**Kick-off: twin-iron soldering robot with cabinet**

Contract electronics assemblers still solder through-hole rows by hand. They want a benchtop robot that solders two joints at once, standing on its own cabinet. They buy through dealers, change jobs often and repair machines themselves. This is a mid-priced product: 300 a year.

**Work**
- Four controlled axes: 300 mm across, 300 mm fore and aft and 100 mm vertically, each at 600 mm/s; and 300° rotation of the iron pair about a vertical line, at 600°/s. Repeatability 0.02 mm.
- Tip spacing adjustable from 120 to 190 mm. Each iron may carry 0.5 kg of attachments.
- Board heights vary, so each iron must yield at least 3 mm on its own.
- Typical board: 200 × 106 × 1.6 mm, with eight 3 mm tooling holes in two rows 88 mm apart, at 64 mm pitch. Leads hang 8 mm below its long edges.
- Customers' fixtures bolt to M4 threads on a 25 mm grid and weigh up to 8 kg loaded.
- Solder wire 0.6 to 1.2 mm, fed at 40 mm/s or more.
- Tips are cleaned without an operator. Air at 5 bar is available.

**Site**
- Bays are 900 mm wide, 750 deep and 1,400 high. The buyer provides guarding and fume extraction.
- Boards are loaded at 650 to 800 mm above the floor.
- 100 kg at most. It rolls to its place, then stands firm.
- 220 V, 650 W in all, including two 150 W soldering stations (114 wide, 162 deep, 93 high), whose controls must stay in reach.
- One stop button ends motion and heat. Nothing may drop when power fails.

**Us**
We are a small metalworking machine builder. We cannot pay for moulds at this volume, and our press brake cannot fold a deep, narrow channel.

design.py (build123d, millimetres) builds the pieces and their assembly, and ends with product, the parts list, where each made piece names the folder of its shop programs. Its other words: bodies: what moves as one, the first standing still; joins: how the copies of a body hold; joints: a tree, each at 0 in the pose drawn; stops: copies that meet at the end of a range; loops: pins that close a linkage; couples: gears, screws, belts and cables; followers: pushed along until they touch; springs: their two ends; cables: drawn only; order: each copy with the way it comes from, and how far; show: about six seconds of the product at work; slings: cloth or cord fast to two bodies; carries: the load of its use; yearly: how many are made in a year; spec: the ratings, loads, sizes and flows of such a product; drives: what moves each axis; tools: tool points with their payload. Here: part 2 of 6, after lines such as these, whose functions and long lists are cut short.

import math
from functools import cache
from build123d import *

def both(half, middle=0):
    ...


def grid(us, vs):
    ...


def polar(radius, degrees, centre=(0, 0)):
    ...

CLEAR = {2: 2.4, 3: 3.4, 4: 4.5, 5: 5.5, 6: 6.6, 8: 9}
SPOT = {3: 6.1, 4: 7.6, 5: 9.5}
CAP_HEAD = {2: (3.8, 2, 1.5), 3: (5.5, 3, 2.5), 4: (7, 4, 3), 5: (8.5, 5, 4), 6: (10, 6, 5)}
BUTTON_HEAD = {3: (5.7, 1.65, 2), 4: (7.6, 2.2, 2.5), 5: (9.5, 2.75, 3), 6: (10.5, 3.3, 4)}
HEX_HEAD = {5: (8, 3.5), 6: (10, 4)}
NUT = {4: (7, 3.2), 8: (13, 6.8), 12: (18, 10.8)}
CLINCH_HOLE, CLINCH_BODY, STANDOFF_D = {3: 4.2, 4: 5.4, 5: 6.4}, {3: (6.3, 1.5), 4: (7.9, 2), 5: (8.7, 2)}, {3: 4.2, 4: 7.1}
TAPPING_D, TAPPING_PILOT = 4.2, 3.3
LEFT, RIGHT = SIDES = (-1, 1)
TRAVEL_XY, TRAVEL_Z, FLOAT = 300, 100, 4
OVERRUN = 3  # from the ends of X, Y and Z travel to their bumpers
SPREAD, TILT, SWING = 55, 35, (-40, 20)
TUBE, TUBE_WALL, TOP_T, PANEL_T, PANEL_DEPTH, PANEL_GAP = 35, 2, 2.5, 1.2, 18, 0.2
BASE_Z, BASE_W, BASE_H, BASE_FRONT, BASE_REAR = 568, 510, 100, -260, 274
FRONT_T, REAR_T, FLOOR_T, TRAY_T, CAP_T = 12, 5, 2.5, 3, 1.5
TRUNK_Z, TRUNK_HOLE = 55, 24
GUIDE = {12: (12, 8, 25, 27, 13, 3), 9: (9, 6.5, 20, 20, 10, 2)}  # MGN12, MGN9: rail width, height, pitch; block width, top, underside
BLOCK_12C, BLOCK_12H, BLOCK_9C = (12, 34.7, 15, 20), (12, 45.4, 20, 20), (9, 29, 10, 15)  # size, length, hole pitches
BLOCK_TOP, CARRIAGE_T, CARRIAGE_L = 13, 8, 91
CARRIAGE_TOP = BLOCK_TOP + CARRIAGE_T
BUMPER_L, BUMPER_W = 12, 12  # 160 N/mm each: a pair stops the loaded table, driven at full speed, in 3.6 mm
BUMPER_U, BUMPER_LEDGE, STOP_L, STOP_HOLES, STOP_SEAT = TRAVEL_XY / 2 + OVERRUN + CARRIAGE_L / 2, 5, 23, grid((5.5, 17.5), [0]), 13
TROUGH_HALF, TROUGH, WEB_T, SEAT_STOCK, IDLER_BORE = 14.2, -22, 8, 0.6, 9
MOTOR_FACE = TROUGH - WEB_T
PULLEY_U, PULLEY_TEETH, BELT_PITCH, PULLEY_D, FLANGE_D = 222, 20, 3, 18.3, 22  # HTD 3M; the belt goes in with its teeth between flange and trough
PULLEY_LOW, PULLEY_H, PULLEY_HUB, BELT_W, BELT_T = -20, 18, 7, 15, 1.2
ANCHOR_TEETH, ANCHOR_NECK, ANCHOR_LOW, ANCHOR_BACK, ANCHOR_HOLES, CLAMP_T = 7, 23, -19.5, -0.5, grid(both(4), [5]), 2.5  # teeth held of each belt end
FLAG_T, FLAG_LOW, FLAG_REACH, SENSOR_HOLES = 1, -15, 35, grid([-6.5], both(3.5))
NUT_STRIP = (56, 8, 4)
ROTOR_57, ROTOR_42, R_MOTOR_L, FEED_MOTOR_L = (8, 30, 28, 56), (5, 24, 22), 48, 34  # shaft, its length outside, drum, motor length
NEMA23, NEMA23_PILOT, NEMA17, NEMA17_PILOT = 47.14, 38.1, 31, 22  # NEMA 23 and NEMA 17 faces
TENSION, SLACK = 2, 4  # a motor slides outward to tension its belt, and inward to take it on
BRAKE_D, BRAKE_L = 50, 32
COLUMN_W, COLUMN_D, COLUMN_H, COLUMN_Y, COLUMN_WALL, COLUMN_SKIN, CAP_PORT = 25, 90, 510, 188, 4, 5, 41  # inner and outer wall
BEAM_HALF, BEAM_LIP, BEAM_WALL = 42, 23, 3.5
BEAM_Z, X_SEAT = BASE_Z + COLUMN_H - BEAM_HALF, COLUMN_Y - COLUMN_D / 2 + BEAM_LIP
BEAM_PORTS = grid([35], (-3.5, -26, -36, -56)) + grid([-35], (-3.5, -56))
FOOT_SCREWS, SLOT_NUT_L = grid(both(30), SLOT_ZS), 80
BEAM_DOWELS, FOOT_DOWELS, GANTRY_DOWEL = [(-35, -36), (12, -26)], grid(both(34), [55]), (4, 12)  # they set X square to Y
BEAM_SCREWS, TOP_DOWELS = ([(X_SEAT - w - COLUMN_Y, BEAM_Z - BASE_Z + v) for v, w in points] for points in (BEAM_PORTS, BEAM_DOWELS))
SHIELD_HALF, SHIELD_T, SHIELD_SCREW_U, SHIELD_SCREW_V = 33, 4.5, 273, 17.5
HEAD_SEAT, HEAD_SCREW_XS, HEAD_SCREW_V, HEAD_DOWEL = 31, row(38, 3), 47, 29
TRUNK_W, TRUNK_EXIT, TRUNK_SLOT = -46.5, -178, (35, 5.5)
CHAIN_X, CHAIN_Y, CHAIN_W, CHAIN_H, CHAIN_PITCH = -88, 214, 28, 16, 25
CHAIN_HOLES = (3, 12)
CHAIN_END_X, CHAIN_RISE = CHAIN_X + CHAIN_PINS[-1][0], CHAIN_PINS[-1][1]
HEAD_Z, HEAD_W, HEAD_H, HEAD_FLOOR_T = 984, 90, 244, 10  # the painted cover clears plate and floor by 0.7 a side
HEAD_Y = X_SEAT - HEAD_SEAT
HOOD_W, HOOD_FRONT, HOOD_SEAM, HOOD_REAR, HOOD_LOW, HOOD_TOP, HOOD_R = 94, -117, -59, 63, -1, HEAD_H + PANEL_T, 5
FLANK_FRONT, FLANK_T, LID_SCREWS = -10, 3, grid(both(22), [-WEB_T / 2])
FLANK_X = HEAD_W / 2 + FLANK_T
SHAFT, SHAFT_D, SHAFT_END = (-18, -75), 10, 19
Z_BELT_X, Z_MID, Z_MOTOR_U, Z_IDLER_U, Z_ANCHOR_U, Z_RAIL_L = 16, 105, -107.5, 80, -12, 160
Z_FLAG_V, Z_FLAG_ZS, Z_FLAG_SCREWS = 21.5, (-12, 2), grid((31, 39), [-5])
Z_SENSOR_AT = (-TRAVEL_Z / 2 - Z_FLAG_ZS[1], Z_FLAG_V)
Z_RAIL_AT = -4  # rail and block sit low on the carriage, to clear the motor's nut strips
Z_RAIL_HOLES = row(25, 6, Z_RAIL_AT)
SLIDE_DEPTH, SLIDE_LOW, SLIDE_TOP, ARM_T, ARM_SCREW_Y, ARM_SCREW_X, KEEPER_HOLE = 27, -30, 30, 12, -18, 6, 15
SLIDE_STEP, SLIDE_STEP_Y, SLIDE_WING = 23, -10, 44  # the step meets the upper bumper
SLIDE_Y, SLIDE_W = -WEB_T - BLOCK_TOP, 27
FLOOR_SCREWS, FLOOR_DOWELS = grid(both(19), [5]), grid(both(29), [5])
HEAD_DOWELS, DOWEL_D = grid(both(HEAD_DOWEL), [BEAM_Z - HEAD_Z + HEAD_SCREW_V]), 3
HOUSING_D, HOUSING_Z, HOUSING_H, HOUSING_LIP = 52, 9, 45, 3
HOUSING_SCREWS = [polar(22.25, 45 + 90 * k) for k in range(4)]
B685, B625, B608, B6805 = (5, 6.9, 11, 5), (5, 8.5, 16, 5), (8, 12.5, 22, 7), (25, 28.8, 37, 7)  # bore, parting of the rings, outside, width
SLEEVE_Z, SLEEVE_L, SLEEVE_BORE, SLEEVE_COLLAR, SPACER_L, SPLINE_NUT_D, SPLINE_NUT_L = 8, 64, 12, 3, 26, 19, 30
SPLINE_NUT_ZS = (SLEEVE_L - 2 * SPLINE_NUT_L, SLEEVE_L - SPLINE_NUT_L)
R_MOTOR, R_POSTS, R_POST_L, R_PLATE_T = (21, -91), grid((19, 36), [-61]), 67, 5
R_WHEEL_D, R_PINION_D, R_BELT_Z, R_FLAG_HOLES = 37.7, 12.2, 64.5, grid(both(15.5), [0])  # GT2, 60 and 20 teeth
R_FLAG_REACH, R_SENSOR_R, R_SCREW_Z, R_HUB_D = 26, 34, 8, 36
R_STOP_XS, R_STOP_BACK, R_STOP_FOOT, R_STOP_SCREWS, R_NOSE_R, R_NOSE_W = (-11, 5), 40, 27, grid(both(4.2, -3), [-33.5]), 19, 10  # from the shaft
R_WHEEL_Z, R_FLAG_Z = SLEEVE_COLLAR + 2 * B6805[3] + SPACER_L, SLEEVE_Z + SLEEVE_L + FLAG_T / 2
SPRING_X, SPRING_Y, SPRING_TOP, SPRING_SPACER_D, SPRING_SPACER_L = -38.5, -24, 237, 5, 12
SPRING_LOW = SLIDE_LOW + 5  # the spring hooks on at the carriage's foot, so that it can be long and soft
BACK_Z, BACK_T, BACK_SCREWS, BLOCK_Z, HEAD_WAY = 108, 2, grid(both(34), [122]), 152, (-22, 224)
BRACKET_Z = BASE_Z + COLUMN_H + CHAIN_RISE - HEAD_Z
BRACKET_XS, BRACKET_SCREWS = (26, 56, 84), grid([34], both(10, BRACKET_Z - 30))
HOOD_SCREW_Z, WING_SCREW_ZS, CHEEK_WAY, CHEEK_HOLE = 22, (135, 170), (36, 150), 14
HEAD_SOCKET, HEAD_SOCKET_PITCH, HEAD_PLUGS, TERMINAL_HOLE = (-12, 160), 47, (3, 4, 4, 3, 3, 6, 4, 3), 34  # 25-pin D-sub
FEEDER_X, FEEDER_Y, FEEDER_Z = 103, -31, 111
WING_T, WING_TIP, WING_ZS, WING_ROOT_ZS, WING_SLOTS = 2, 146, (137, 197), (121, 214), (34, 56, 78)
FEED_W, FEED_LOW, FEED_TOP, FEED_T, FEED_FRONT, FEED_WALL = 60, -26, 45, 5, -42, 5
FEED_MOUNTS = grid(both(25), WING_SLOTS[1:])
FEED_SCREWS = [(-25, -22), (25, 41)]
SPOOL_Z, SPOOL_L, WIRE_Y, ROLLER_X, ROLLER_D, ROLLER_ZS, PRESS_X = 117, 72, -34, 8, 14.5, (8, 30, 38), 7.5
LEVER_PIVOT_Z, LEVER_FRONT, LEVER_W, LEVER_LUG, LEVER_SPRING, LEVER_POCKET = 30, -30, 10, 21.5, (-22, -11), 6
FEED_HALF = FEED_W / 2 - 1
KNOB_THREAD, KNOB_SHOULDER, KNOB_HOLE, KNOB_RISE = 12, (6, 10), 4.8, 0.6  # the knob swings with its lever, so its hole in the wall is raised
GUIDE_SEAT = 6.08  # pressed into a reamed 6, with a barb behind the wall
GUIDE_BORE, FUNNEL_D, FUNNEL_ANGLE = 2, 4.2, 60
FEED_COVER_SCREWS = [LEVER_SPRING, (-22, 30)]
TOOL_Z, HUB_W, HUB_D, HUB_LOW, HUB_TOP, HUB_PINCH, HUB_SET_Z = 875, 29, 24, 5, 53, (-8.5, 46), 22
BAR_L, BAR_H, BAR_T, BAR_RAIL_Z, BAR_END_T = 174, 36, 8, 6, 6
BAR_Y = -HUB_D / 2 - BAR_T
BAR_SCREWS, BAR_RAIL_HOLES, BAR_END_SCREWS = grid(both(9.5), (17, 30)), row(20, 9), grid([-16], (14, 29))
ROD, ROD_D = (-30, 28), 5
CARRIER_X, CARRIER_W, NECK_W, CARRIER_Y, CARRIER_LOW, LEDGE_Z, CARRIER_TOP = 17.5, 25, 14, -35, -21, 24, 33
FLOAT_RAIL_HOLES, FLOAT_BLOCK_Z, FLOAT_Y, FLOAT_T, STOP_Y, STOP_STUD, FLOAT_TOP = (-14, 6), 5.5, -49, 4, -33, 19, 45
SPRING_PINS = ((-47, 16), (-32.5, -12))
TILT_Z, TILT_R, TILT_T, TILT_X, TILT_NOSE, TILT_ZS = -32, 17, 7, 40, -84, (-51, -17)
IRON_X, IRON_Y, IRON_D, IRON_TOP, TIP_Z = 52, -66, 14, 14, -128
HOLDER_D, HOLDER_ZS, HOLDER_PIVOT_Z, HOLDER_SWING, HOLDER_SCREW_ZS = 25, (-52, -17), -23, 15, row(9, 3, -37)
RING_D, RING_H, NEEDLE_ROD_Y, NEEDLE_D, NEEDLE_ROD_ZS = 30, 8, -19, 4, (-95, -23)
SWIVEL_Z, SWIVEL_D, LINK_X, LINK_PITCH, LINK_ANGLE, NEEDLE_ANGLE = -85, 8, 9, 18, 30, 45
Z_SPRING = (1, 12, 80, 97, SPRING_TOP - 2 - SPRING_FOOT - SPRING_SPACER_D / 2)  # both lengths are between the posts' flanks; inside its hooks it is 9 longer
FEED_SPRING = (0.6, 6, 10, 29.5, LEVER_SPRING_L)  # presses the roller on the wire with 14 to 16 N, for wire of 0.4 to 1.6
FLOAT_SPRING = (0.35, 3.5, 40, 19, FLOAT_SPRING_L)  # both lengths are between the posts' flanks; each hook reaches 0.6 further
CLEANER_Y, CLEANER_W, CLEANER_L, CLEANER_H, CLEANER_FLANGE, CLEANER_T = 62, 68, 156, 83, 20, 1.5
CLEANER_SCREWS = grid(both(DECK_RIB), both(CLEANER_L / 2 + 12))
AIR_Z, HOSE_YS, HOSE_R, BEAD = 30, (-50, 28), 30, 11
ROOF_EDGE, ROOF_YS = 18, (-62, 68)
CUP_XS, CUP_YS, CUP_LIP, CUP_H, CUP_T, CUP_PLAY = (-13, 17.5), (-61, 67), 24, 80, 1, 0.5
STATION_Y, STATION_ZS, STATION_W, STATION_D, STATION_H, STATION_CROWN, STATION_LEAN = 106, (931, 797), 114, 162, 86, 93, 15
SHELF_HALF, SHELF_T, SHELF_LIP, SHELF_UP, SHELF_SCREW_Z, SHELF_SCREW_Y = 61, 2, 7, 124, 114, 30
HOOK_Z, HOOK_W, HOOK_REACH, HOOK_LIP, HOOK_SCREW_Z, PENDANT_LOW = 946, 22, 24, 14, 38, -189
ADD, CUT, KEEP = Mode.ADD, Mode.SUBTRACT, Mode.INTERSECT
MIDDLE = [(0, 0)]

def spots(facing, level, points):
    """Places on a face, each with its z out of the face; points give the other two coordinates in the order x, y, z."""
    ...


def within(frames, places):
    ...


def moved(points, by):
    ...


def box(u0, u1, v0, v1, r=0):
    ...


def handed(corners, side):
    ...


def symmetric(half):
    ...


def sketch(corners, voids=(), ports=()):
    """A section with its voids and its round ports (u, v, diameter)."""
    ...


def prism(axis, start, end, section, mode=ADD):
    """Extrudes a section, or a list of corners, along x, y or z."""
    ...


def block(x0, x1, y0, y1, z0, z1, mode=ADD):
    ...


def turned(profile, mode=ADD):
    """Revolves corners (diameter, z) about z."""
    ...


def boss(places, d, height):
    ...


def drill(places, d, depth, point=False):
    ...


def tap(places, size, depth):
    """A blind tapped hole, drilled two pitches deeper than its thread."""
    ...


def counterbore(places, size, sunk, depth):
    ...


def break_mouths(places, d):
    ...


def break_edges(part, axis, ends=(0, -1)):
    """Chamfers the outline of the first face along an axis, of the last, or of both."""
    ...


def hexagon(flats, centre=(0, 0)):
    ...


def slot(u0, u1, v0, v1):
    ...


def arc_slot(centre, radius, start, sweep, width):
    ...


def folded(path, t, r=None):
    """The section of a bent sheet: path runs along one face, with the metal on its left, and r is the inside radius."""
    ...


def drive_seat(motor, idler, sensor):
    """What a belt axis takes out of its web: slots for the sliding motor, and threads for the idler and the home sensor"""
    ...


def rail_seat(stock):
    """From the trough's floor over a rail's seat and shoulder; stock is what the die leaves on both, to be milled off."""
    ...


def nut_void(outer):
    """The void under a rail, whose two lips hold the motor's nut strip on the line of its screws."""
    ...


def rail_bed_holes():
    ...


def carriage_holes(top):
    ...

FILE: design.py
def make_idler_post():
    """Its wide foot spreads the belt's pull on the aluminium."""
    with BuildPart() as part:
        top = PULLEY_LOW - TROUGH
        turned([(5.2, 0), (12, 0), (12, top - 0.5), (6.7, top - 0.5), (6.7, top), (5.2, top)])
    return part.part


def make_idler_spacer():
    with BuildPart() as part:
        turned(box(5.2, 6.7, 0, PULLEY_H - 2 * B685[3]))
    return part.part


def make_nut_strip():
    with BuildPart() as part:
        length, width, t = NUT_STRIP
        prism("z", 0, t, box(*both(length / 2), *both(width / 2), 1))
        drill(spots("+z", t, grid(both(NEMA23 / 2), [0])), 4, t)
    return part.part


def make_stop_block():
    """Stands behind a rail's end and holds a bumper at the carriage's height; x = 0 is the bumper's back."""
    with BuildPart() as part:
        block(-BUMPER_LEDGE, STOP_L, *both(BUMPER_W / 2), 0, CARRIAGE_TOP)
        block(-BUMPER_LEDGE, 0, *both(BUMPER_W / 2), BLOCK_TOP, CARRIAGE_TOP, CUT)
        counterbore(spots("+z", CARRIAGE_TOP, STOP_HOLES), 4, CARRIAGE_TOP - STOP_SEAT, CARRIAGE_TOP)
    return part.part


# ---------------------------------------------------------------- gantry
def column_section(side):
    """x = 0 is the face that lies on the base."""
    inner = [c for y in (24, -24) for c in ((0, y + 1.2), (1.2, y), (0, y - 1.2))]
    outer = [c for y in (-10, 10) for c in ((COLUMN_W, y - 0.8), (COLUMN_W - 0.6, y), (COLUMN_W, y + 0.8))]
    half = COLUMN_D / 2
    outline = [(0, -half, 0.5), (COLUMN_W, -half, 2), *outer, (COLUMN_W, half, 2), (0, half, 0.5), *inner]
    return sketch(handed(outline, side), [handed(box(COLUMN_WALL, COLUMN_W - COLUMN_SKIN, *both(half - 7), 0.5), side)])


def make_column(side):
    with BuildPart() as part:
        out, face = "+x" if side == RIGHT else "-x", side * COLUMN_W
        prism("z", 0, COLUMN_H, column_section(side))
        break_edges(part, Axis.Z)
        for screws, size in ((FOOT_SCREWS, 5), (BEAM_SCREWS, 4)):
            counterbore(spots(out, face, screws), size, COLUMN_SKIN, COLUMN_W)
            break_mouths(spots(out, face, screws), SPOT[size])
        drill(spots(out, side * COLUMN_WALL, FOOT_DOWELS + TOP_DOWELS), GANTRY_DOWEL[0], COLUMN_WALL)
        tap(spots("+z", COLUMN_H, grid([face / 2], both(CAP_PORT))), 3, 8)
        drill(spots("-y", -COLUMN_D / 2, grid([side * (SHIELD_SCREW_U - BASE_W / 2)], both(SHIELD_SCREW_V, BEAM_Z - BASE_Z))), 4, 8)
        if side == LEFT:
            drill(spots(out, face, grid(both(SHELF_SCREW_Y), [z + SHELF_SCREW_Z - BASE_Z for z in STATION_ZS])), 5, COLUMN_SKIN)
            prism("x", -COLUMN_WALL, 0, slot(-12, 12, TRUNK_Z - 12, TRUNK_Z + 30), CUT)  # ways for the head's trunk
            prism("x", -COLUMN_WALL, 0, box(*both(TRUNK_SLOT[1], X_SEAT - TRUNK_W - COLUMN_Y), COLUMN_H - 34, COLUMN_H - 3, 4.2), CUT)
            prism("x", -COLUMN_WALL, 0, box(*both(TRUNK_SLOT[1], X_SEAT - TRUNK_W - COLUMN_Y), COLUMN_H - 96, COLUMN_H - 68, 4.2), CUT)
        else:
            drill(spots(out, face, [(0, HOOK_Z + HOOK_SCREW_Z - BASE_Z)]), 5, COLUMN_SKIN)
    return part.part


def make_column_cap():
    with BuildPart() as part:
        prism("z", 0, CAP_T, box(*both(COLUMN_W / 2), *both(COLUMN_D / 2), 2))
        drill(spots("+z", CAP_T, grid([0], both(CAP_PORT))), CLEAR[3], CAP_T)
    return part.part


def bridge_section(stock=0):
    inside, back = BEAM_HALF - BEAM_WALL, BEAM_LIP - COLUMN_D
    half = [*rail_seat(stock), (inside, 0, 1), (inside, BEAM_LIP), (BEAM_HALF, BEAM_LIP, 0.5), (BEAM_HALF, back, 2)]
    duct = [(31, MOTOR_FACE), (31, -41, 1), (inside, -41, 0.2), (inside, -52, 0.2), (31, -52, 1), (31, back + BEAM_WALL)]
    return sketch(symmetric(half), [symmetric(duct), *[handed(nut_void(inside), s) for s in SIDES]])


def make_bridge():
    with BuildPart() as part:
        half, back = BASE_W / 2, BEAM_LIP - COLUMN_D
        prism("x", -half, half, bridge_section())
        rail_bed_holes()
        prism("z", back, back + BEAM_WALL, box(-half - 10, 42 - PULLEY_U, -30.5, 30.5, 5.5), CUT)  # window for the motor
        prism("y", BEAM_HALF - BEAM_WALL, BEAM_HALF, slot(*both(TRUNK_SLOT[0], TRUNK_EXIT), *both(TRUNK_SLOT[1], TRUNK_W)), CUT)
        drill(spots("+y", BEAM_HALF, grid([CHAIN_X + u for u in CHAIN_HOLES], [X_SEAT - CHAIN_Y])), 3, BEAM_WALL)
        tap(spots("-x", -half, BEAM_PORTS) + spots("+x", half, BEAM_PORTS), 4, 14)
        drill(spots("-x", -half, BEAM_DOWELS) + spots("+x", half, BEAM_DOWELS), GANTRY_DOWEL[0], 9, point=True)
    return part.part


def bridge_cover_section():
    return sketch(symmetric([(10, 2), (12, 0), (SHIELD_HALF, 0, 0.5), (SHIELD_HALF, 2, 0.5), (25, SHIELD_T, 20)]))


def make_bridge_cover():
    with BuildPart() as part:
        prism("x", *both(BASE_W / 2 + COLUMN_W - 1), bridge_cover_section())
        break_edges(part, Axis.X)
        drill(spots("+z", SHIELD_T, grid(both(SHIELD_SCREW_U), both(SHIELD_SCREW_V))), CLEAR[4], SHIELD_T)
    return part.part


def x_carriage_section(stock=0):
    """Two fins reach round the bridge cover to the head; the seats of the ball blocks and of the head are milled"""
    fin_in, fin_out, flange, top = SHIELD_HALF + 0.8, BEAM_HALF - BEAM_WALL - 0.7, HEAD_SCREW_V + 5, HEAD_SEAT + stock
    return sketch(symmetric([(fin_out, BLOCK_TOP - stock, stock), (fin_out, BEAM_LIP + 1, 0.5), (flange, BEAM_LIP + 1), (flange, top), (fin_in, top), (fin_in, CARRIAGE_TOP)]))


def make_x_carriage():
    with BuildPart() as part:
        prism("x", *both(CARRIAGE_L / 2), x_carriage_section())
        carriage_holes(CARRIAGE_TOP)
        drill(spots("+z", HEAD_SEAT, grid(HEAD_SCREW_XS, both(HEAD_SCREW_V))), CLEAR[4], 8)
        drill(spots("+z", HEAD_SEAT, grid(both(HEAD_DOWEL), [HEAD_SCREW_V])), DOWEL_D, 8)
    return part.part


# ---------------------------------------------------------------- head
Z_BELT = Location(Plane((Z_BELT_X, MOTOR_FACE, Z_MID), x_dir=(0, 0, -1), z_dir=(0, -1, 0)))
Z_BUMPERS = (SLIDE_LOW - TRAVEL_Z / 2 - OVERRUN - BUMPER_L, SLIDE_STEP + TRAVEL_Z / 2 + OVERRUN + BUMPER_L)  # their backs: on the head's floor and on a stop block


def make_head_plate():
    with BuildPart() as part:
        edge, seat = HEAD_W / 2, HOOD_W / 2 - PANEL_T - 0.1  # only the cheeks' free corners, which can spring, lie on the plate
        pad = [(edge, HOOD_SCREW_Z - 9, 8), (seat, HOOD_SCREW_Z - 5), (seat, HOOD_SCREW_Z + 5), (edge, HOOD_SCREW_Z + 9, 8)]
        prism("y", -WEB_T, 0, symmetric([(edge, 0), *pad, (edge, HEAD_H)]))
        add(Z_BELT * drive_seat(Z_MOTOR_U, Z_IDLER_U, Z_SENSOR_AT), mode=CUT)
        rail = grid(SHAFT[:1], [Z_MID + z for z in Z_RAIL_HOLES])
        drill(spots("+y", 0, grid(SHAFT[:1], [Z_MID + Z_BUMPERS[1] + u for u, _ in STOP_HOLES])), 4, WEB_T)
        drill(spots("+y", 0, rail + grid(both(TERMINAL_HOLE), [BLOCK_Z])), 3, WEB_T)
        drill(spots("+y", 0, FLOOR_DOWELS + HEAD_DOWELS), DOWEL_D, WEB_T)
        drill(spots("+y", 0, grid(HEAD_SCREW_XS, both(HEAD_SCREW_V, BEAM_Z - HEAD_Z)) + BACK_SCREWS + [(SPRING_X, SPRING_TOP)]), 4, WEB_T)
        counterbore(spots("+y", 0, FLOOR_SCREWS), 4, 4.2, WEB_T)
        drill(spots("+y", 0, [HEAD_WAY]), 13, WEB_T)
        tap(spots("+z", HEAD_H, LID_SCREWS), 3, 8)
        for out, face in (("-x", -HEAD_W / 2), ("+x", HEAD_W / 2)):
            tap(spots(out, face, grid([-WEB_T / 2], WING_SCREW_ZS)), 4, 8.5)
            tap(spots(out, math.copysign(seat, face), [(-WEB_T / 2, HOOD_SCREW_Z)]), 3, 8)
    return part.part


def make_head_floor():
    with BuildPart() as part:
        front = HOOD_FRONT + PANEL_T + 0.5
        prism("z", 0, HEAD_FLOOR_T, symmetric([(HEAD_W / 2, front, HOOD_R), (HEAD_W / 2, -WEB_T)]))
        drill(spots("+z", HEAD_FLOOR_T, [SHAFT]), HOUSING_D, HEAD_FLOOR_T - HOUSING_Z)
        drill(spots("+z", HEAD_FLOOR_T, [SHAFT]), 30, HEAD_FLOOR_T)
        counterbore(spots("-z", 0, moved(HOUSING_SCREWS, SHAFT)), 3, 3.2, HEAD_FLOOR_T)
        counterbore(spots("-z", 0, R_POSTS + moved(R_STOP_SCREWS, SHAFT)), 4, 4.2, HEAD_FLOOR_T)
        tap(spots("+y", -WEB_T, FLOOR_SCREWS), 4, 14)
        drill(spots("+y", -WEB_T, FLOOR_DOWELS), DOWEL_D, 8, point=True)
    return part.part


def make_spindle_housing():
    with BuildPart() as part:
        d, seat, lip = HOUSING_D - 0.05, B6805[2], HOUSING_H - HOUSING_LIP
        turned([(seat + 1, 0), (d - 0.6, 0), (d, 0.3), (d, HOUSING_H - 1), (d - 2, HOUSING_H), (33, HOUSING_H), (33, lip), (seat, lip), (seat, 0.5)])
        tap(spots("-z", 0, HOUSING_SCREWS), 3, 8)
    return part.part


def make_spline_sleeve():
    with BuildPart() as part:
        tight, free, step = B6805[0] + 0.01, B6805[0] - 0.02, R_WHEEL_Z  # k6 under the bearings, g7 under the pulley
        turned([(SLEEVE_BORE, 0), (28, 0), (28, SLEEVE_COLLAR), (tight, SLEEVE_COLLAR), (tight, step), (free, step + 0.5), (free, SLEEVE_L - 0.5), (free - 1, SLEEVE_L),
                (SPLINE_NUT_D + 1, SLEEVE_L), (SPLINE_NUT_D, SLEEVE_L - 0.5), (SPLINE_NUT_D, SPLINE_NUT_ZS[0]), (SLEEVE_BORE, SPLINE_NUT_ZS[0])])
        drill(spots("+x", tight / 2, grid([0], [z + SPLINE_NUT_L / 2 for z in SPLINE_NUT_ZS])), 3, 4)
        drill(spots("+y", tight / 2, [(0, R_WHEEL_Z + R_SCREW_Z)]), 4.1, 4)  # the dog's tip keys the pulley
    return part.part


def make_bearing_spacer():
    with BuildPart() as part:
        turned(box(B6805[0] + 0.2, 28, 0, SPACER_L))
    return part.part


def make_outer_spacer():
    """Shorter than the inner spacer, so that the wave washer's force goes through the balls of both bearings."""
    with BuildPart() as part:
        turned(box(33.6, B6805[2] - 0.2, 0, SPACER_L - 0.3))
    return part.part


def make_r_flag():
    """A half disc: the sensor is dark at every negative angle and clear at every positive one, so it tells which way zero lies."""
    with BuildPart() as part:
        boss(spots("+z", 0, MIDDLE), 2 * R_FLAG_REACH, FLAG_T)
        block(-R_FLAG_REACH, 0, *both(R_FLAG_REACH), 0, FLAG_T, CUT)
        boss(spots("+z", 0, MIDDLE), 40, FLAG_T)
        drill(spots("+z", FLAG_T, MIDDLE), 14, FLAG_T)
        drill(spots("+z", FLAG_T, R_FLAG_HOLES), CLEAR[2], FLAG_T)
    return part.part


R_SENSOR = Location(Plane((0, -R_SENSOR_R, R_FLAG_Z), x_dir=(1, 0, 0), z_dir=(0, 1, 0)))


def make_r_stop():
    """A post on the head's floor, which carries R's home sensor and has a nose in the way of the pulley's dog; the origin is on the shaft."""
    with BuildPart() as part:
        (low, high), top = both(CAP_HEAD[4][0] / 2, SLEEVE_Z + R_WHEEL_Z + R_SCREW_Z), R_FLAG_Z + 7
        outline = [(R_STOP_BACK, HEAD_FLOOR_T), (R_STOP_FOOT, HEAD_FLOOR_T), (R_STOP_FOOT, low, 3.2), (R_NOSE_R, low), (R_NOSE_R, high), (R_SENSOR_R, high, 3.2), (R_SENSOR_R, top), (R_STOP_BACK, top)]
        prism("x", *R_STOP_XS, handed(outline, -1))
        block(R_STOP_XS[0], -R_NOSE_W / 2, -R_STOP_FOOT, 0, 0, top, CUT)
        drill(within(R_SENSOR, spots("+z", 0, SENSOR_HOLES)), 3, R_STOP_BACK - R_SENSOR_R)
        tap(spots("-z", HEAD_FLOOR_T, R_STOP_SCREWS), 4, 10)
    return part.part


def make_motor_post():
    with BuildPart() as part:
        turned([(0, 0), (9, 0), (10, 0.5), (10, R_POST_L - 0.5), (9, R_POST_L), (0, R_POST_L)])
        tap(spots("-z", 0, MIDDLE) + spots("+z", R_POST_L, MIDDLE), 4, 10)
    return part.part


def make_r_motor_plate():
    with BuildPart() as part:
        front = HOOD_FRONT + 2.2
        prism("z", 0, R_PLATE_T, [(-1, front, 2), (44, front, 5), (44, -55, 2), (12, -55, 2), (-1, -70, 2)])
        drill(spots("+z", R_PLATE_T, [R_MOTOR]), NEMA17_PILOT + 0.2, R_PLATE_T)
        drill(spots("+z", R_PLATE_T, moved(grid(both(NEMA17 / 2), both(NEMA17 / 2)), R_MOTOR)), CLEAR[3], R_PLATE_T)
        for x, y in R_POSTS:  # slots that tension the belt
            prism("z", 0, R_PLATE_T, slot(*both(CLEAR[4] / 2 + 1, x), *both(CLEAR[4] / 2, y)), CUT)
    return part.part


Z_BLOCK_SCREWS = grid(both(BLOCK_12H[3] / 2), both(BLOCK_12H[2] / 2, Z_RAIL_AT))
Z_ANCHOR_SCREWS = [(Z_BELT_X - SHAFT[0] + v, u - Z_ANCHOR_U) for u, v in ANCHOR_HOLES]


def make_z_carriage():
    with BuildPart() as part:
        block(*both(SLIDE_W / 2), -SLIDE_DEPTH, 0, SLIDE_LOW, SLIDE_TOP)
        block(0, SLIDE_WING, -SLIDE_DEPTH, MOTOR_FACE - BLOCK_TOP - SLIDE_Y, SLIDE_LOW, SLIDE_TOP)
        block(*both(SLIDE_W / 2), SLIDE_STEP_Y, 0, SLIDE_STEP, SLIDE_TOP, CUT)
        drill(spots("-y", -SLIDE_DEPTH, Z_FLAG_SCREWS), 3, 6)
        counterbore(spots("-y", -SLIDE_DEPTH, Z_BLOCK_SCREWS), 3, 5.2, SLIDE_DEPTH)
        drill(spots("-y", -SLIDE_DEPTH, Z_ANCHOR_SCREWS), CLEAR[3], 6)
        tap(spots("+z", SLIDE_TOP, grid(both(ARM_SCREW_X), [ARM_SCREW_Y])), 4, 10)
        tap(spots("-x", -SLIDE_W / 2, [(SPRING_Y - SLIDE_Y, SPRING_LOW)]), 3, 10)
    return part.part


def make_z_flag():
    with BuildPart() as part:
        blade = Z_BELT_X - SHAFT[0] + Z_FLAG_V - FLAG_T / 2
        prism("z", *Z_FLAG_ZS, folded([(blade, MOTOR_FACE - FLAG_LOW - SLIDE_Y), (blade, -SLIDE_DEPTH), (Z_FLAG_SCREWS[0][0] - 4, -SLIDE_DEPTH)], FLAG_T))
        drill(spots("+y", -SLIDE_DEPTH, Z_FLAG_SCREWS), CLEAR[3], FLAG_T)
    return part.part


ARM_SCREWS = grid(both(ARM_SCREW_X), [SLIDE_Y + ARM_SCREW_Y - SHAFT[1]])


def make_lift_arm():
    with BuildPart() as part:
        prism("z", 0, ARM_T, symmetric([(13.5, -20, 10), (13.5, SLIDE_Y - SHAFT[1] + SLIDE_STEP_Y, 1)]))
        drill(spots("+z", ARM_T, MIDDLE), B608[2], B608[3])
        chamfer(part.edges().filter_by(GeomType.CIRCLE).filter_by(lambda e: abs(e.radius - B608[2] / 2) < 0.01).sort_by(Axis.Z)[-1], 0.3)
        drill(spots("+z", ARM_T, MIDDLE), 19, ARM_T)
        drill(spots("+z", ARM_T, grid([0], both(KEEPER_HOLE))), 3, ARM_T)
        drill(spots("+z", ARM_T, ARM_SCREWS), CLEAR[4], ARM_T)
    return part.part


def make_bearing_keeper():
    with BuildPart() as part:
        prism("z", 0, 2, box(-13, 13, -20, 20, 10))
        drill(spots("+z", 2, MIDDLE), 19, 2)
        drill(spots("+z", 2, grid([0], both(KEEPER_HOLE))), CLEAR[3], 2)
    return part.part


def make_head_cover():
    with BuildPart() as part:
        half = HOOD_W / 2
        prism("z", HOOD_LOW, HOOD_TOP - PANEL_T, folded([(-half, HOOD_SEAM), (-half, HOOD_FRONT), (half, HOOD_FRONT), (half, HOOD_SEAM)], PANEL_T, HOOD_R))
    return part.part


def make_head_cheek():  # welded on, as the brake can't fold so deep a U
    with BuildPart() as part:
        step, rear = BACK_Z - 0.5, FLANK_FRONT - 0.5
        prism("x", *both(PANEL_T / 2), [(HOOD_SEAM, HOOD_LOW), (1, HOOD_LOW, 2), (1, step, 2), (rear, step, 2), (rear, HEAD_H), (HOOD_SEAM, HEAD_H)])
        drill(spots("+x", PANEL_T / 2, [(-WEB_T / 2, HOOD_SCREW_Z)]), CLEAR[3] + 0.4, PANEL_T)
    return part.part


def make_head_flank():  # stays on, with wing and feeder, when the cover is drawn off; their seam lies behind the wing
    with BuildPart() as part:
        prism("x", *both(FLANK_T / 2), box(FLANK_FRONT, HOOD_REAR, BACK_Z, HEAD_H - 0.5, 2))
        drill(spots("+x", FLANK_T / 2, grid([-WEB_T / 2], WING_SCREW_ZS)), CLEAR[4], FLANK_T)
        drill(spots("+x", FLANK_T / 2, [CHEEK_WAY]), CHEEK_HOLE, FLANK_T)  # way for the feeder's leads
    return part.part


def make_head_lid():
    with BuildPart() as part:
        prism("z", -PANEL_T, 0, symmetric([(HOOD_W / 2, HOOD_FRONT, HOOD_R + PANEL_T), (HOOD_W / 2, HOOD_REAR)]))
        break_edges(part, Axis.Z, ends=[-1])
        drill(spots("+z", 0, LID_SCREWS), CLEAR[3] + 0.4, PANEL_T)
    return part.part


def make_head_back():
    with BuildPart() as part:
        prism("x", *both(HEAD_W / 2 - 0.5), folded([(0, BACK_Z + 22), (0, BACK_Z), (HOOD_REAR, BACK_Z), (HOOD_REAR, HEAD_H - 1)], BACK_T))
        drill(spots("-y", 0, BACK_SCREWS), CLEAR[4], BACK_T)
        drill(spots("+y", HOOD_REAR, BACK_SCREWS), 10, BACK_T)
        drill(spots("+y", HOOD_REAR, BRACKET_SCREWS), CLINCH_HOLE[4], BACK_T)
        drill(spots("+y", HOOD_REAR, grid(both(HEAD_SOCKET_PITCH / 2, HEAD_SOCKET[0]), HEAD_SOCKET[1:])), CLINCH_HOLE[3], BACK_T)
        prism("y", HOOD_REAR - BACK_T, HOOD_REAR, box(*both(19.3, HEAD_SOCKET[0]), *both(5.8, HEAD_SOCKET[1]), 2.6), CUT)
        motor, r = Z_MID - Z_MOTOR_U, BRAKE_D / 2 + 0.5
        prism("y", HOOD_REAR - BACK_T, HOOD_REAR, slot(*both(r, Z_BELT_X), motor - r - SLACK, motor + r + TENSION), CUT)
    return part.part


def make_chain_bracket():
    with BuildPart() as part:
        reach = CHAIN_Y - HEAD_Y - HOOD_REAR
        (root, shelf, end), low = BRACKET_XS, -48
        prism("x", shelf, end, folded([(reach + CHAIN_W / 2, 0), (0, 0), (0, low)], BACK_T))
        prism("y", 0, BACK_T, [(root, low, 3), (shelf, low), (shelf, -12), (root, -12, 3)])
        drill(spots("-y", 0, moved(BRACKET_SCREWS, (0, -BRACKET_Z))), CLEAR[4], BACK_T)
        drill(spots("+z", 0, grid([CHAIN_END_X + u for u in CHAIN_HOLES], [reach])), CLINCH_HOLE[3], BACK_T)
    return part.part

# ---------------------------------------------------------------- feeders
def make_wing(side):
    with BuildPart() as part:
        half = FLANK_X
        prism("z", *WING_ROOT_ZS, handed(folded([(half, 2), (half, FEEDER_Y), (WING_TIP, FEEDER_Y)], WING_T), side))
        (low, high), (foot, top) = WING_ZS, WING_ROOT_ZS
        outline = [(half - 1, foot), (63, foot, 2), (63, low, 2), (WING_TIP, low, 5), (WING_TIP, high, 5), (63, high, 2), (63, top, 2), (half - 1, top)]
        prism("y", FEEDER_Y - 1, 3, handed(outline, side), KEEP)
        for z in WING_SLOTS:
            prism("y", FEEDER_Y, FEEDER_Y + WING_T, handed(slot(57, WING_TIP - 5, *both(CLEAR[4] / 2, FEEDER_Z + z)), side), CUT)
        drill(spots("+x" if side == RIGHT else "-x", side * (half + WING_T), grid([-WEB_T / 2], WING_SCREW_ZS)), CLEAR[4], WING_T)
    return part.part


def feed_motor_screws(side):
    return grid(both(NEMA17 / 2, -side * ROLLER_X), both(NEMA17 / 2))


def make_feeder_plate(side):
    with BuildPart() as part:
        half = FEED_W / 2
        prism("y", -FEED_T, 0, box(-half, half, FEED_LOW, SPOOL_Z))
        boss(spots("-y", 0, [(0, SPOOL_Z)]), FEED_W, FEED_T)
        prism("y", -FEED_T, 0, box(-15, 15, 49, 103, 3.5), CUT)
        drill(spots("+y", 0, [(-side * ROLLER_X, 0)]), NEMA17_PILOT + 0.2, FEED_T)
        counterbore(spots("-y", -FEED_T, feed_motor_screws(side)), 3, 2.2, FEED_T)
        drill(spots("+y", 0, [(0, SPOOL_Z)]), CLEAR[5], FEED_T)
        drill(spots("+y", 0, FEED_MOUNTS + [(side * PRESS_X, LEVER_PIVOT_Z)]), 4, FEED_T)
        drill(spots("+y", 0, FEED_SCREWS), 3, FEED_T)
    return part.part


def make_feeder_body():
    with BuildPart() as part:
        half = FEED_HALF
        prism("y", FEED_FRONT, -FEED_T, sketch(box(-half, half, FEED_LOW, FEED_TOP), [box(*both(half - FEED_WALL), FEED_LOW + FEED_WALL, FEED_TOP - FEED_WALL, 7)]))
        counterbore(spots("-y", FEED_FRONT, FEED_SCREWS), 3, 11.5, -FEED_FRONT)
        drill(spots("+z", FEED_TOP, [(0, WIRE_Y)]) + spots("-z", FEED_LOW, [(0, WIRE_Y)]), 6, FEED_WALL)
        for out, face in (("-x", -half), ("+x", half)):
            drill(spots(out, face, [(WIRE_Y, KNOB_RISE)]), KNOB_HOLE, FEED_WALL)
            drill(spots(out, face, FEED_COVER_SCREWS), 3, FEED_WALL)
    return part.part


def make_feeder_cover():
    with BuildPart() as part:
        half, front = FEED_W / 2, FEED_FRONT - 2
        prism("z", FEED_LOW + 3, FEED_TOP - 3, folded([(-half, -17), (-half, front), (half, front), (half, -17)], 1))
        prism("y", front, front + 1, box(-14.5, 14.5, -7.5, 7.5, 3), CUT)
        drill(spots("+x", half, FEED_COVER_SCREWS), CLEAR[3], FEED_W)
        prism("x", -half, half, box(WIRE_Y - 3.5, 0, *both(4.2, KNOB_RISE), 2), CUT)  # it slides off past the knob
        prism("x", -half, half, slot(*both(2, WIRE_Y + 4), *both(8.5, KNOB_RISE)), CUT)
    return part.part


def make_feed_lever(side):
    """Its spring presses it toward the wire. The knob is screwed into its lug and rests on the body's wall: it sets the least gap, and pulls the rollers open."""
    with BuildPart() as part:
        inner, outer = both(LEVER_W / 2, PRESS_X)
        out, lug = "+x" if side == RIGHT else "-x", 4
        outline = [(inner, -16, 2), (outer, -16, 1), (outer, -lug, 3.2), (LEVER_LUG, -lug), (LEVER_LUG, lug), (outer, lug, 3.2), (outer, LEVER_PIVOT_Z + 5, 4), (inner, LEVER_PIVOT_Z + 5, 4)]
        prism("y", LEVER_FRONT, -FEED_T, handed(outline, side))
        block(side * (LEVER_LUG - 5), side * LEVER_LUG, WIRE_Y - 4, LEVER_FRONT, -lug, lug)
        drill(spots("-y", LEVER_FRONT, [(side * PRESS_X, LEVER_PIVOT_Z)]), 5, 26)
        tap(spots("-y", LEVER_FRONT, [(side * PRESS_X, 0)]), 5, 12)
        drill(spots(out, side * outer, [LEVER_SPRING]), 6.5, LEVER_POCKET)
        drill(spots(out, side * LEVER_LUG, [(WIRE_Y, 0)]), 3, 5)
    return part.part


def make_feed_roller():
    """z runs forward from the motor's face; the tread is knurled."""
    with BuildPart() as part:
        bore, (hub, tread, end) = ROTOR_42[0], ROLLER_ZS
        turned([(bore, hub), (11, hub), (12, hub + 0.5), (12, tread - 1.5), (ROLLER_D, tread), (ROLLER_D, end - 0.5), (ROLLER_D - 1, end), (bore, end)])
        drill(spots("+x", 6, [(0, 18)]), 3, 4.5)
    return part.part


def make_outlet_guide():
    with BuildPart() as part:
        seat, barb, inside = GUIDE_SEAT, GUIDE_SEAT + 0.3, FEED_LOW + FEED_WALL + 0.1
        turned([(GUIDE_BORE, -9 - (FUNNEL_D - GUIDE_BORE) / 2 / math.tan(math.radians(FUNNEL_ANGLE / 2))), (FUNNEL_D, -9), (5, -9), (5.8, -14), (barb, inside), (seat, inside), (seat, -36), (9, -36), (9, -47), (3.1, -47), (3.1, -27), (GUIDE_BORE, -26.7)])
        drill(spots("-y", -4.5, [(0, -41.5)]), 3, 4.5)
    return part.part


def make_spool_pin():
    with BuildPart() as part:
        turned([(0, 0), (9, 0), (10, 0.5), (10, SPOOL_L - 0.5), (9, SPOOL_L), (0, SPOOL_L)])
        tap(spots("-z", 0, MIDDLE) + spots("+z", SPOOL_L, MIDDLE), 5, 13)
    return part.part


def make_spool_keeper():
    with BuildPart() as part:
        turned([(CLEAR[5], 0), (12, 0), (12, 6), (10, 7), (CLEAR[5], 7)])
    return part.part


# ---------------------------------------------------------------- tool
def make_tool_hub():
    with BuildPart() as part:
        block(*both(HUB_W / 2), *both(HUB_D / 2), HUB_LOW, HUB_TOP)
        block(-5, 5, 0, 30, HUB_TOP - 13, HUB_TOP)  # ear for the cable ties
        drill(spots("+x", 5, [(24, HUB_PINCH[1])]), 5.5, 10)
        drill(spots("+z", HUB_TOP, MIDDLE), SHAFT_D, HUB_TOP)
        prism("y", -HUB_D / 2, -3, slot(-1.5, 1.5, 25, HUB_TOP + 5), CUT)
        drill(spots("+x", HUB_W / 2, [HUB_PINCH]), 3, HUB_W)
        drill(spots("+x", HUB_W / 2, [HUB_PINCH]), CLEAR[3], HUB_W / 2)
        drill(spots("+y", HUB_D / 2, [(0, HUB_SET_Z)]), 4, 9)
        tap(spots("-y", -HUB_D / 2, BAR_SCREWS), 4, 10)
    return part.part


def make_crossbar():
    with BuildPart() as part:
        block(*both(BAR_L / 2), BAR_Y, BAR_Y + BAR_T, 0, BAR_H)
        counterbore(spots("-y", BAR_Y, BAR_SCREWS), 4, 4.2, BAR_T)
        drill(spots("-y", BAR_Y, grid(BAR_RAIL_HOLES, [BAR_RAIL_Z])), 3, BAR_T)
        tap(spots("-x", -BAR_L / 2, BAR_END_SCREWS) + spots("+x", BAR_L / 2, BAR_END_SCREWS), 3, 8)
    return part.part


def make_bar_end():
    with BuildPart() as part:
        back, front = BAR_Y + BAR_T, ROD[0] - 8
        prism("x", *both(BAR_END_T / 2), [(back, 0, 1), (back, BAR_H, 1), (front, BAR_H, 2), (front, 22, 2), (-27, 0, 2)])
        drill(spots("+x", BAR_END_T / 2, BAR_END_SCREWS), CLEAR[3], BAR_END_T)
        drill(spots("+x", BAR_END_T / 2, [ROD]), ROD_D + 0.1, BAR_END_T)
        drill(spots("-y", front, [(0, ROD[1])]), 3, 8)
    return part.part


def make_lock_rod():
    with BuildPart() as part:
        boss(spots("+x", -BAR_L / 2 - BAR_END_T, MIDDLE), ROD_D, BAR_L + 2 * BAR_END_T)
    return part.part


CARRIER_SCREWS = grid(both(BLOCK_9C[2] / 2), both(BLOCK_9C[3] / 2, BAR_RAIL_Z))
FLOAT_SCREWS = grid(both(BLOCK_9C[3] / 2), both(BLOCK_9C[2] / 2, FLOAT_BLOCK_Z))


def make_iron_carrier():
    with BuildPart() as part:
        back = BAR_Y - GUIDE[9][4]
        prism("y", CARRIER_Y, back, symmetric([(CARRIER_W / 2, CARRIER_LOW, 2), (CARRIER_W / 2, 18, 1), (NECK_W / 2, 18, 3.2), (NECK_W / 2, CARRIER_TOP)]))
        block(*both(NECK_W / 2), CARRIER_Y - 6, ROD[0] + 5, LEDGE_Z, CARRIER_TOP)
        drill(spots("+x", NECK_W / 2, [ROD]), ROD_D + 0.2, NECK_W)
        counterbore(spots("-y", CARRIER_Y, CARRIER_SCREWS), 3, 1.8, 5)
        drill(spots("-y", CARRIER_Y, grid([0], FLOAT_RAIL_HOLES)), 3, 5)
        tap(spots("-x", -CARRIER_W / 2, SPRING_PINS[1:]) + spots("+x", CARRIER_W / 2, SPRING_PINS[1:]), 2, 4.5)
    return part.part


def make_float_plate():
    with BuildPart() as part:
        prism("y", FLOAT_Y, FLOAT_Y + FLOAT_T, symmetric([(CARRIER_W / 2, TILT_Z - 7, 4), (CARRIER_W / 2, 27, 1), (NECK_W / 2, 31, 3.2), (NECK_W / 2, FLOAT_TOP)]))
        block(*both(NECK_W / 2), FLOAT_Y, STOP_Y + 5, FLOAT_TOP - 8, FLOAT_TOP)
        drill(spots("+z", FLOAT_TOP, [(0, STOP_Y)]), 4, 8)
        counterbore(spots("-y", FLOAT_Y, FLOAT_SCREWS), 3, 1.8, FLOAT_T)
        drill(spots("-y", FLOAT_Y, grid(both(TILT_R / 2), [TILT_Z])), 3, FLOAT_T)
        tap(spots("-x", -CARRIER_W / 2, SPRING_PINS[:1]) + spots("+x", CARRIER_W / 2, SPRING_PINS[:1]), 2, 4.5)
    return part.part


def make_float_stop():
    with BuildPart() as part:
        turned([(0, 0), (3, 0), (4, 0.5), (4, STOP_STUD), (6, STOP_STUD), (6, 35), (4, 36), (0, 36)])
    return part.part


def make_tilt_bracket(side):
    with BuildPart() as part:
        (low, high), pivot, face = TILT_ZS, CARRIER_X - TILT_R / 2, FLOAT_Y - TILT_T
        prism("y", face, FLOAT_Y, handed([(2.5, TILT_Z + 5, 4), (18, high, 6), (TILT_X, high), (TILT_X, low), (15, low, 14), (2.5, TILT_Z - 7, 8)], side))
        prism("x", side * (TILT_X - TILT_T), side * TILT_X, [(face, low), (face, high), (TILT_NOSE, high, 5), (TILT_NOSE, low, 5)])
        drill(spots("-y", face, [(side * pivot, TILT_Z)]), CLEAR[3], TILT_T)
        prism("y", face, FLOAT_Y, arc_slot((side * pivot, TILT_Z), TILT_R, 90 - TILT - 90 * side, 2 * TILT, CLEAR[3]), CUT)
        drill(spots("+x" if side == RIGHT else "-x", side * TILT_X, [(IRON_Y, HOLDER_PIVOT_Z)]), CLEAR[3], TILT_T)
        prism("x", side * (TILT_X - TILT_T), side * TILT_X, arc_slot((IRON_Y, HOLDER_PIVOT_Z), HOLDER_SWING, SWING[0] - 90, SWING[1] - SWING[0], CLEAR[3]), CUT)
    return part.part


def make_iron_holder():
    """Drawn for the right iron; the left one is turned round."""
    with BuildPart() as part:
        low, high = HOLDER_ZS
        r, flat = HOLDER_D / 2, TILT_X - IRON_X
        prism("z", low, high, [(r, -r, r), (r, r, r), (flat, r, 3), (flat, -r, 3)])
        drill(spots("+z", high, MIDDLE), IRON_D, high - low)
        drill(spots("-x", TILT_X - IRON_X, grid([0], (HOLDER_PIVOT_Z, HOLDER_PIVOT_Z - HOLDER_SWING))) + spots("+x", HOLDER_D / 2, grid([0], HOLDER_SCREW_ZS)), 3, 8)
    return part.part


def make_needle_ring():
    with BuildPart() as part:
        boss(spots("+z", -RING_H / 2, MIDDLE), RING_D, RING_H)
        prism("z", *both(RING_H / 2), symmetric([(5, NEEDLE_ROD_Y - 6, 2), (5, 0)]))
        fillet(part.edges().filter_by(Axis.Z).filter_by_position(Axis.Y, -RING_D / 2, -10), 3.5)
        block(-RING_D, TILT_X - IRON_X + 0.5, *both(RING_D / 2), *both(RING_H), CUT)  # a flat clears the bracket as the iron swings
        drill(spots("+z", RING_H / 2, MIDDLE), IRON_D, RING_H)
        drill(spots("+z", RING_H / 2, [(0, NEEDLE_ROD_Y)]), NEEDLE_D + 0.1, RING_H)
        drill(spots("+x", RING_D / 2, MIDDLE), 3, 10)
        drill(spots("-y", NEEDLE_ROD_Y - 6, MIDDLE), 3, 6)
    return part.part


def make_needle_rod():
    with BuildPart() as part:
        boss(spots("+z", 0, MIDDLE), NEEDLE_D, NEEDLE_ROD_ZS[1] - NEEDLE_ROD_ZS[0])
    return part.part


def make_swivel():
    with BuildPart() as part:
        end, pin = LINK_X + SWIVEL_D / 2, NEEDLE_D
        turned([(0, -7), (7, -7), (SWIVEL_D, -6.5), (SWIVEL_D, end - SWIVEL_D), (pin, end - SWIVEL_D), (pin, end - 0.4), (pin - 0.8, end), (0, end)])
        drill(spots("+x", SWIVEL_D / 2, MIDDLE), NEEDLE_D + 0.1, SWIVEL_D)
        drill(spots("-z", -7, MIDDLE), 3, 7)
    return part.part


def make_swivel_link():
    with BuildPart() as part:
        top, low = 6, -LINK_PITCH - 6
        turned([(0, low), (7, low), (SWIVEL_D, low + 0.5), (SWIVEL_D, top - 0.5), (7, top), (0, top)])
        drill(spots("+x", SWIVEL_D / 2, grid([0], (0, -LINK_PITCH))), NEEDLE_D + 0.1, SWIVEL_D)
        drill(spots("+z", top, MIDDLE) + spots("-z", low, MIDDLE), 3, 6)
    return part.part


# ---------------------------------------------------------------- springs
def coil(wire, outside, coils, free, fitted):
    turned(box(outside - 2 * wire, outside, 0, fitted))


def make_z_spring():
    with BuildPart() as part:
        coil(*Z_SPRING)
    return part.part


def make_lever_spring():
    with BuildPart() as part:
        coil(*FEED_SPRING)
    return part.part


def make_float_spring():
    with BuildPart() as part:
        coil(*FLOAT_SPRING)
    return part.part


# ---------------------------------------------------------------- cleaner, shelves and hook
def make_cleaner_hood():
    with BuildPart() as part:
        w, l, t = CLEANER_W / 2, CLEANER_L / 2, CLEANER_T
        inner, top = l - t, CLEANER_H - t
        prism("x", -w, w, folded([(-l - CLEANER_FLANGE, 0), (-inner, 0), (-inner, top), (inner, top), (inner, 0), (l + CLEANER_FLANGE, 0)], t))
        prism("z", 0, CLEANER_H, box(-w, w, *both(l + CLEANER_FLANGE), 3), KEEP)
        prism("z", top, CLEANER_H, box(-w - 5, ROOF_EDGE, *ROOF_YS, 3), CUT)
        drill(spots("+z", t, CLEANER_SCREWS), CLEAR[4], t)
        drill(spots("-y", -l, [(0, AIR_Z)]), CLEAR[8], t)
        drill(spots("+y", l, [(0, 70)] + [polar(5, 90 + 72 * k, (0, 70)) for k in range(5)]), 2, t)
    return part.part


def make_cleaner_tray():
    with BuildPart() as part:
        w, t = CLEANER_W / 2, CLEANER_T
        prism("y", *both(CLEANER_L / 2 - t), folded([(-w, 68), (-w, 0), (w - t - PANEL_GAP, 0)], t))
        drill(spots("-x", -w, grid(HOSE_YS, [AIR_Z])), CLEAR[8], t)
        prism("z", 0, t, box(*[edge + side * CUP_PLAY for edges in (CUP_XS, CUP_YS) for edge, side in zip(edges, SIDES)]), CUT)  # it locates the dross cup
    return part.part


def make_cleaner_wall():
    with BuildPart() as part:
        half = CLEANER_L / 2 - CLEANER_T
        prism("x", -CLEANER_T, 0, symmetric([(half, 0), (half, CLEANER_H - CLEANER_T - PANEL_GAP, CLEANER_T)]))
    return part.part


def make_dross_cup():
    """Catches the solder on its tall wall, and lifts out through the roof by the finger hole."""
    with BuildPart() as part:
        left, right = CUP_XS
        prism("y", CUP_YS[0] + CUP_T, CUP_YS[1] - CUP_T, folded([(left, CUP_LIP), (left, 0), (right, 0), (right, CUP_H)], CUP_T))
        drill(spots("+x", right, [(0, CUP_H - 15)]), 20, CUP_T)
    return part.part


def make_cup_end():
    with BuildPart() as part:
        left, right = CUP_XS
        prism("y", 0, CUP_T, [(left, 0, 2 * CUP_T), (right, 0, 2 * CUP_T), (right, CUP_H), (right - 8, CUP_H, 2), (left, CUP_H - 30, 2)])
    return part.part


MANIFOLD = (CLEANER_T - CLEANER_W / 2, CUP_XS[0] - 1, CLEANER_T - CLEANER_L / 2, HOSE_YS[1] + 14)
MANIFOLD_ARM, AIR_X, AIR_Y, AIR_BORE, PORT_THREAD = 18, -21, -70, 6.8, 9
MANIFOLD_PORTS = spots("-y", MANIFOLD[2], MIDDLE) + spots("-x", MANIFOLD[0], grid(HOSE_YS, [0]))
MANIFOLD_PLUGS = spots("+y", MANIFOLD[3], [(AIR_X, 0)]) + spots("-y", MANIFOLD[2], [(AIR_X, 0)]) + spots("+x", MANIFOLD_ARM, [(AIR_Y, 0)])


def make_air_manifold():
    """An angle along the front and the left wall, upwind of the tips and outside the cup."""
    with BuildPart() as part:
        (left, right, front, rear), elbow = MANIFOLD, CUP_YS[0] - 1
        prism("z", -8, 8, [(left, front), (MANIFOLD_ARM, front), (MANIFOLD_ARM, elbow), (right, elbow, 3.2), (right, rear), (left, rear)])
        drill(MANIFOLD_PLUGS[:1], AIR_BORE, rear - front)
        drill(MANIFOLD_PLUGS[2:], AIR_BORE, MANIFOLD_ARM - AIR_X - 1, point=True)
        tap(MANIFOLD_PORTS, 8, PORT_THREAD)
        drill(MANIFOLD_PLUGS, 8, PORT_THREAD)
    return part.part


def make_station_shelf():
    """The origin is under the middle of the station's front edge."""
    with BuildPart() as part:
        t, flat, front, rear = SHELF_T, SHELF_HALF - 2 * SHELF_T - 0.5, -4, STATION_D + 4
        middle = COLUMN_Y - STATION_Y
        prism("x", -flat, flat, folded([(front, SHELF_LIP), (front, -t), (rear, -t), (rear, SHELF_LIP)], t))
        prism("y", front + 2 * t + 0.5, rear - 2 * t - 0.5, folded([(-SHELF_HALF, SHELF_LIP), (-SHELF_HALF, -t), (0, -t)], t))
        prism("y", *both(43, middle), folded([(0, -t), (SHELF_HALF, -t), (SHELF_HALF, SHELF_UP)], t))
        fillet(part.edges().filter_by(Axis.X).group_by(Axis.Z)[-1], 6)
        for y in both(SHELF_SCREW_Y, middle):
            prism("x", SHELF_HALF - t, SHELF_HALF, slot(*both(CLEAR[5] / 2, y), SHELF_SCREW_Z - 4, SHELF_SCREW_Z + 6), CUT)
    return part.part


def make_pendant_hook():
    with BuildPart() as part:
        prism("y", *both(HOOK_W / 2), folded([(0, HOOK_SCREW_Z + 9), (0, 0), (HOOK_REACH, 0), (HOOK_REACH, HOOK_LIP)], SHELF_T))
        fillet(part.edges().filter_by(Axis.X).filter_by_position(Axis.Z, HOOK_LIP - 1, 60), 9)
        drill(spots("+x", SHELF_T, [(0, HOOK_SCREW_Z)]), CLEAR[5], SHELF_T)
    return part.part


# ---------------------------------------------------------------- bought: fasteners and bearings
def shank(size, length):
    tip = min(0.12 * size, 0.6)
    return [(0, -length), (size - 2 * tip, -length), (size, tip - length), (size, 0)]


@cache
def make_cap_screw(size, length):
    with BuildPart() as part:
        d, h, key = CAP_HEAD[size]
        turned([*shank(size, length), (d, 0), (d, 0.9 * h), (0.9 * d, h), (0, h)])
        prism("z", 0.45 * h, h, hexagon(key), CUT)
    return part.part


@cache
def make_button_screw(size, length):
    with BuildPart() as part:
        d, h, key = BUTTON_HEAD[size]
        turned([*shank(size, length), (d, 0), (d, 0.15 * h), (0.91 * d, 0.4 * h), (0.44 * d, h), (0, h)])
        prism("z", 0.3 * h, h, hexagon(key), CUT)
    return part.part


@cache
def make_set_screw(size, length):
    with BuildPart() as part:
        turned([*shank(size, length), (0, 0)])
        prism("z", -0.39 * length, 0, hexagon(size / 2), CUT)
    return part.part


def make_nut(size, flats, height):
    with BuildPart() as part:
        corner = flats / math.cos(math.radians(30)) + 0.02
        turned([(size, 0), (flats - 0.1, 0), (corner, 0.06 * flats), (corner, height - 0.06 * flats), (flats - 0.1, height), (size, height)])
        prism("z", 0, height, hexagon(flats), KEEP)
    return part.part


def make_hex_bolt(size, length):
    with BuildPart() as part:
        flats, height = HEX_HEAD[size]
        add(make_nut(size, flats, height))
        turned([*shank(size, length)[:3], (size, height), (0, height)])
    return part.part


def make_tapping_screw(length):
    with BuildPart() as part:
        turned([(0, -length), (0.8, -length), (TAPPING_D, 3.4 - length), (TAPPING_D, 0), (8, 0), (8, 2), (5.2, 3.5), (0, 3.5)])
        block(-2, 2, -0.4, 0.4, 1.6, 3.5, CUT)
        block(-0.4, 0.4, -2, 2, 1.6, 3.5, CUT)
    return part.part


def make_locking_nut():
    with BuildPart() as part:
        flats, height = NUT[8]
        add(make_nut(8, flats, height))
        turned([(8, height), (12.2, height), (10.4, height + 2.4), (8, height + 2.4)])
    return part.part


@cache
def make_ring(bore, outside, height):
    with BuildPart() as part:
        turned(box(bore, outside, 0, height))
    return part.part


def make_inner_ring(bearing):
    return make_ring(bearing[0], bearing[1], bearing[3])
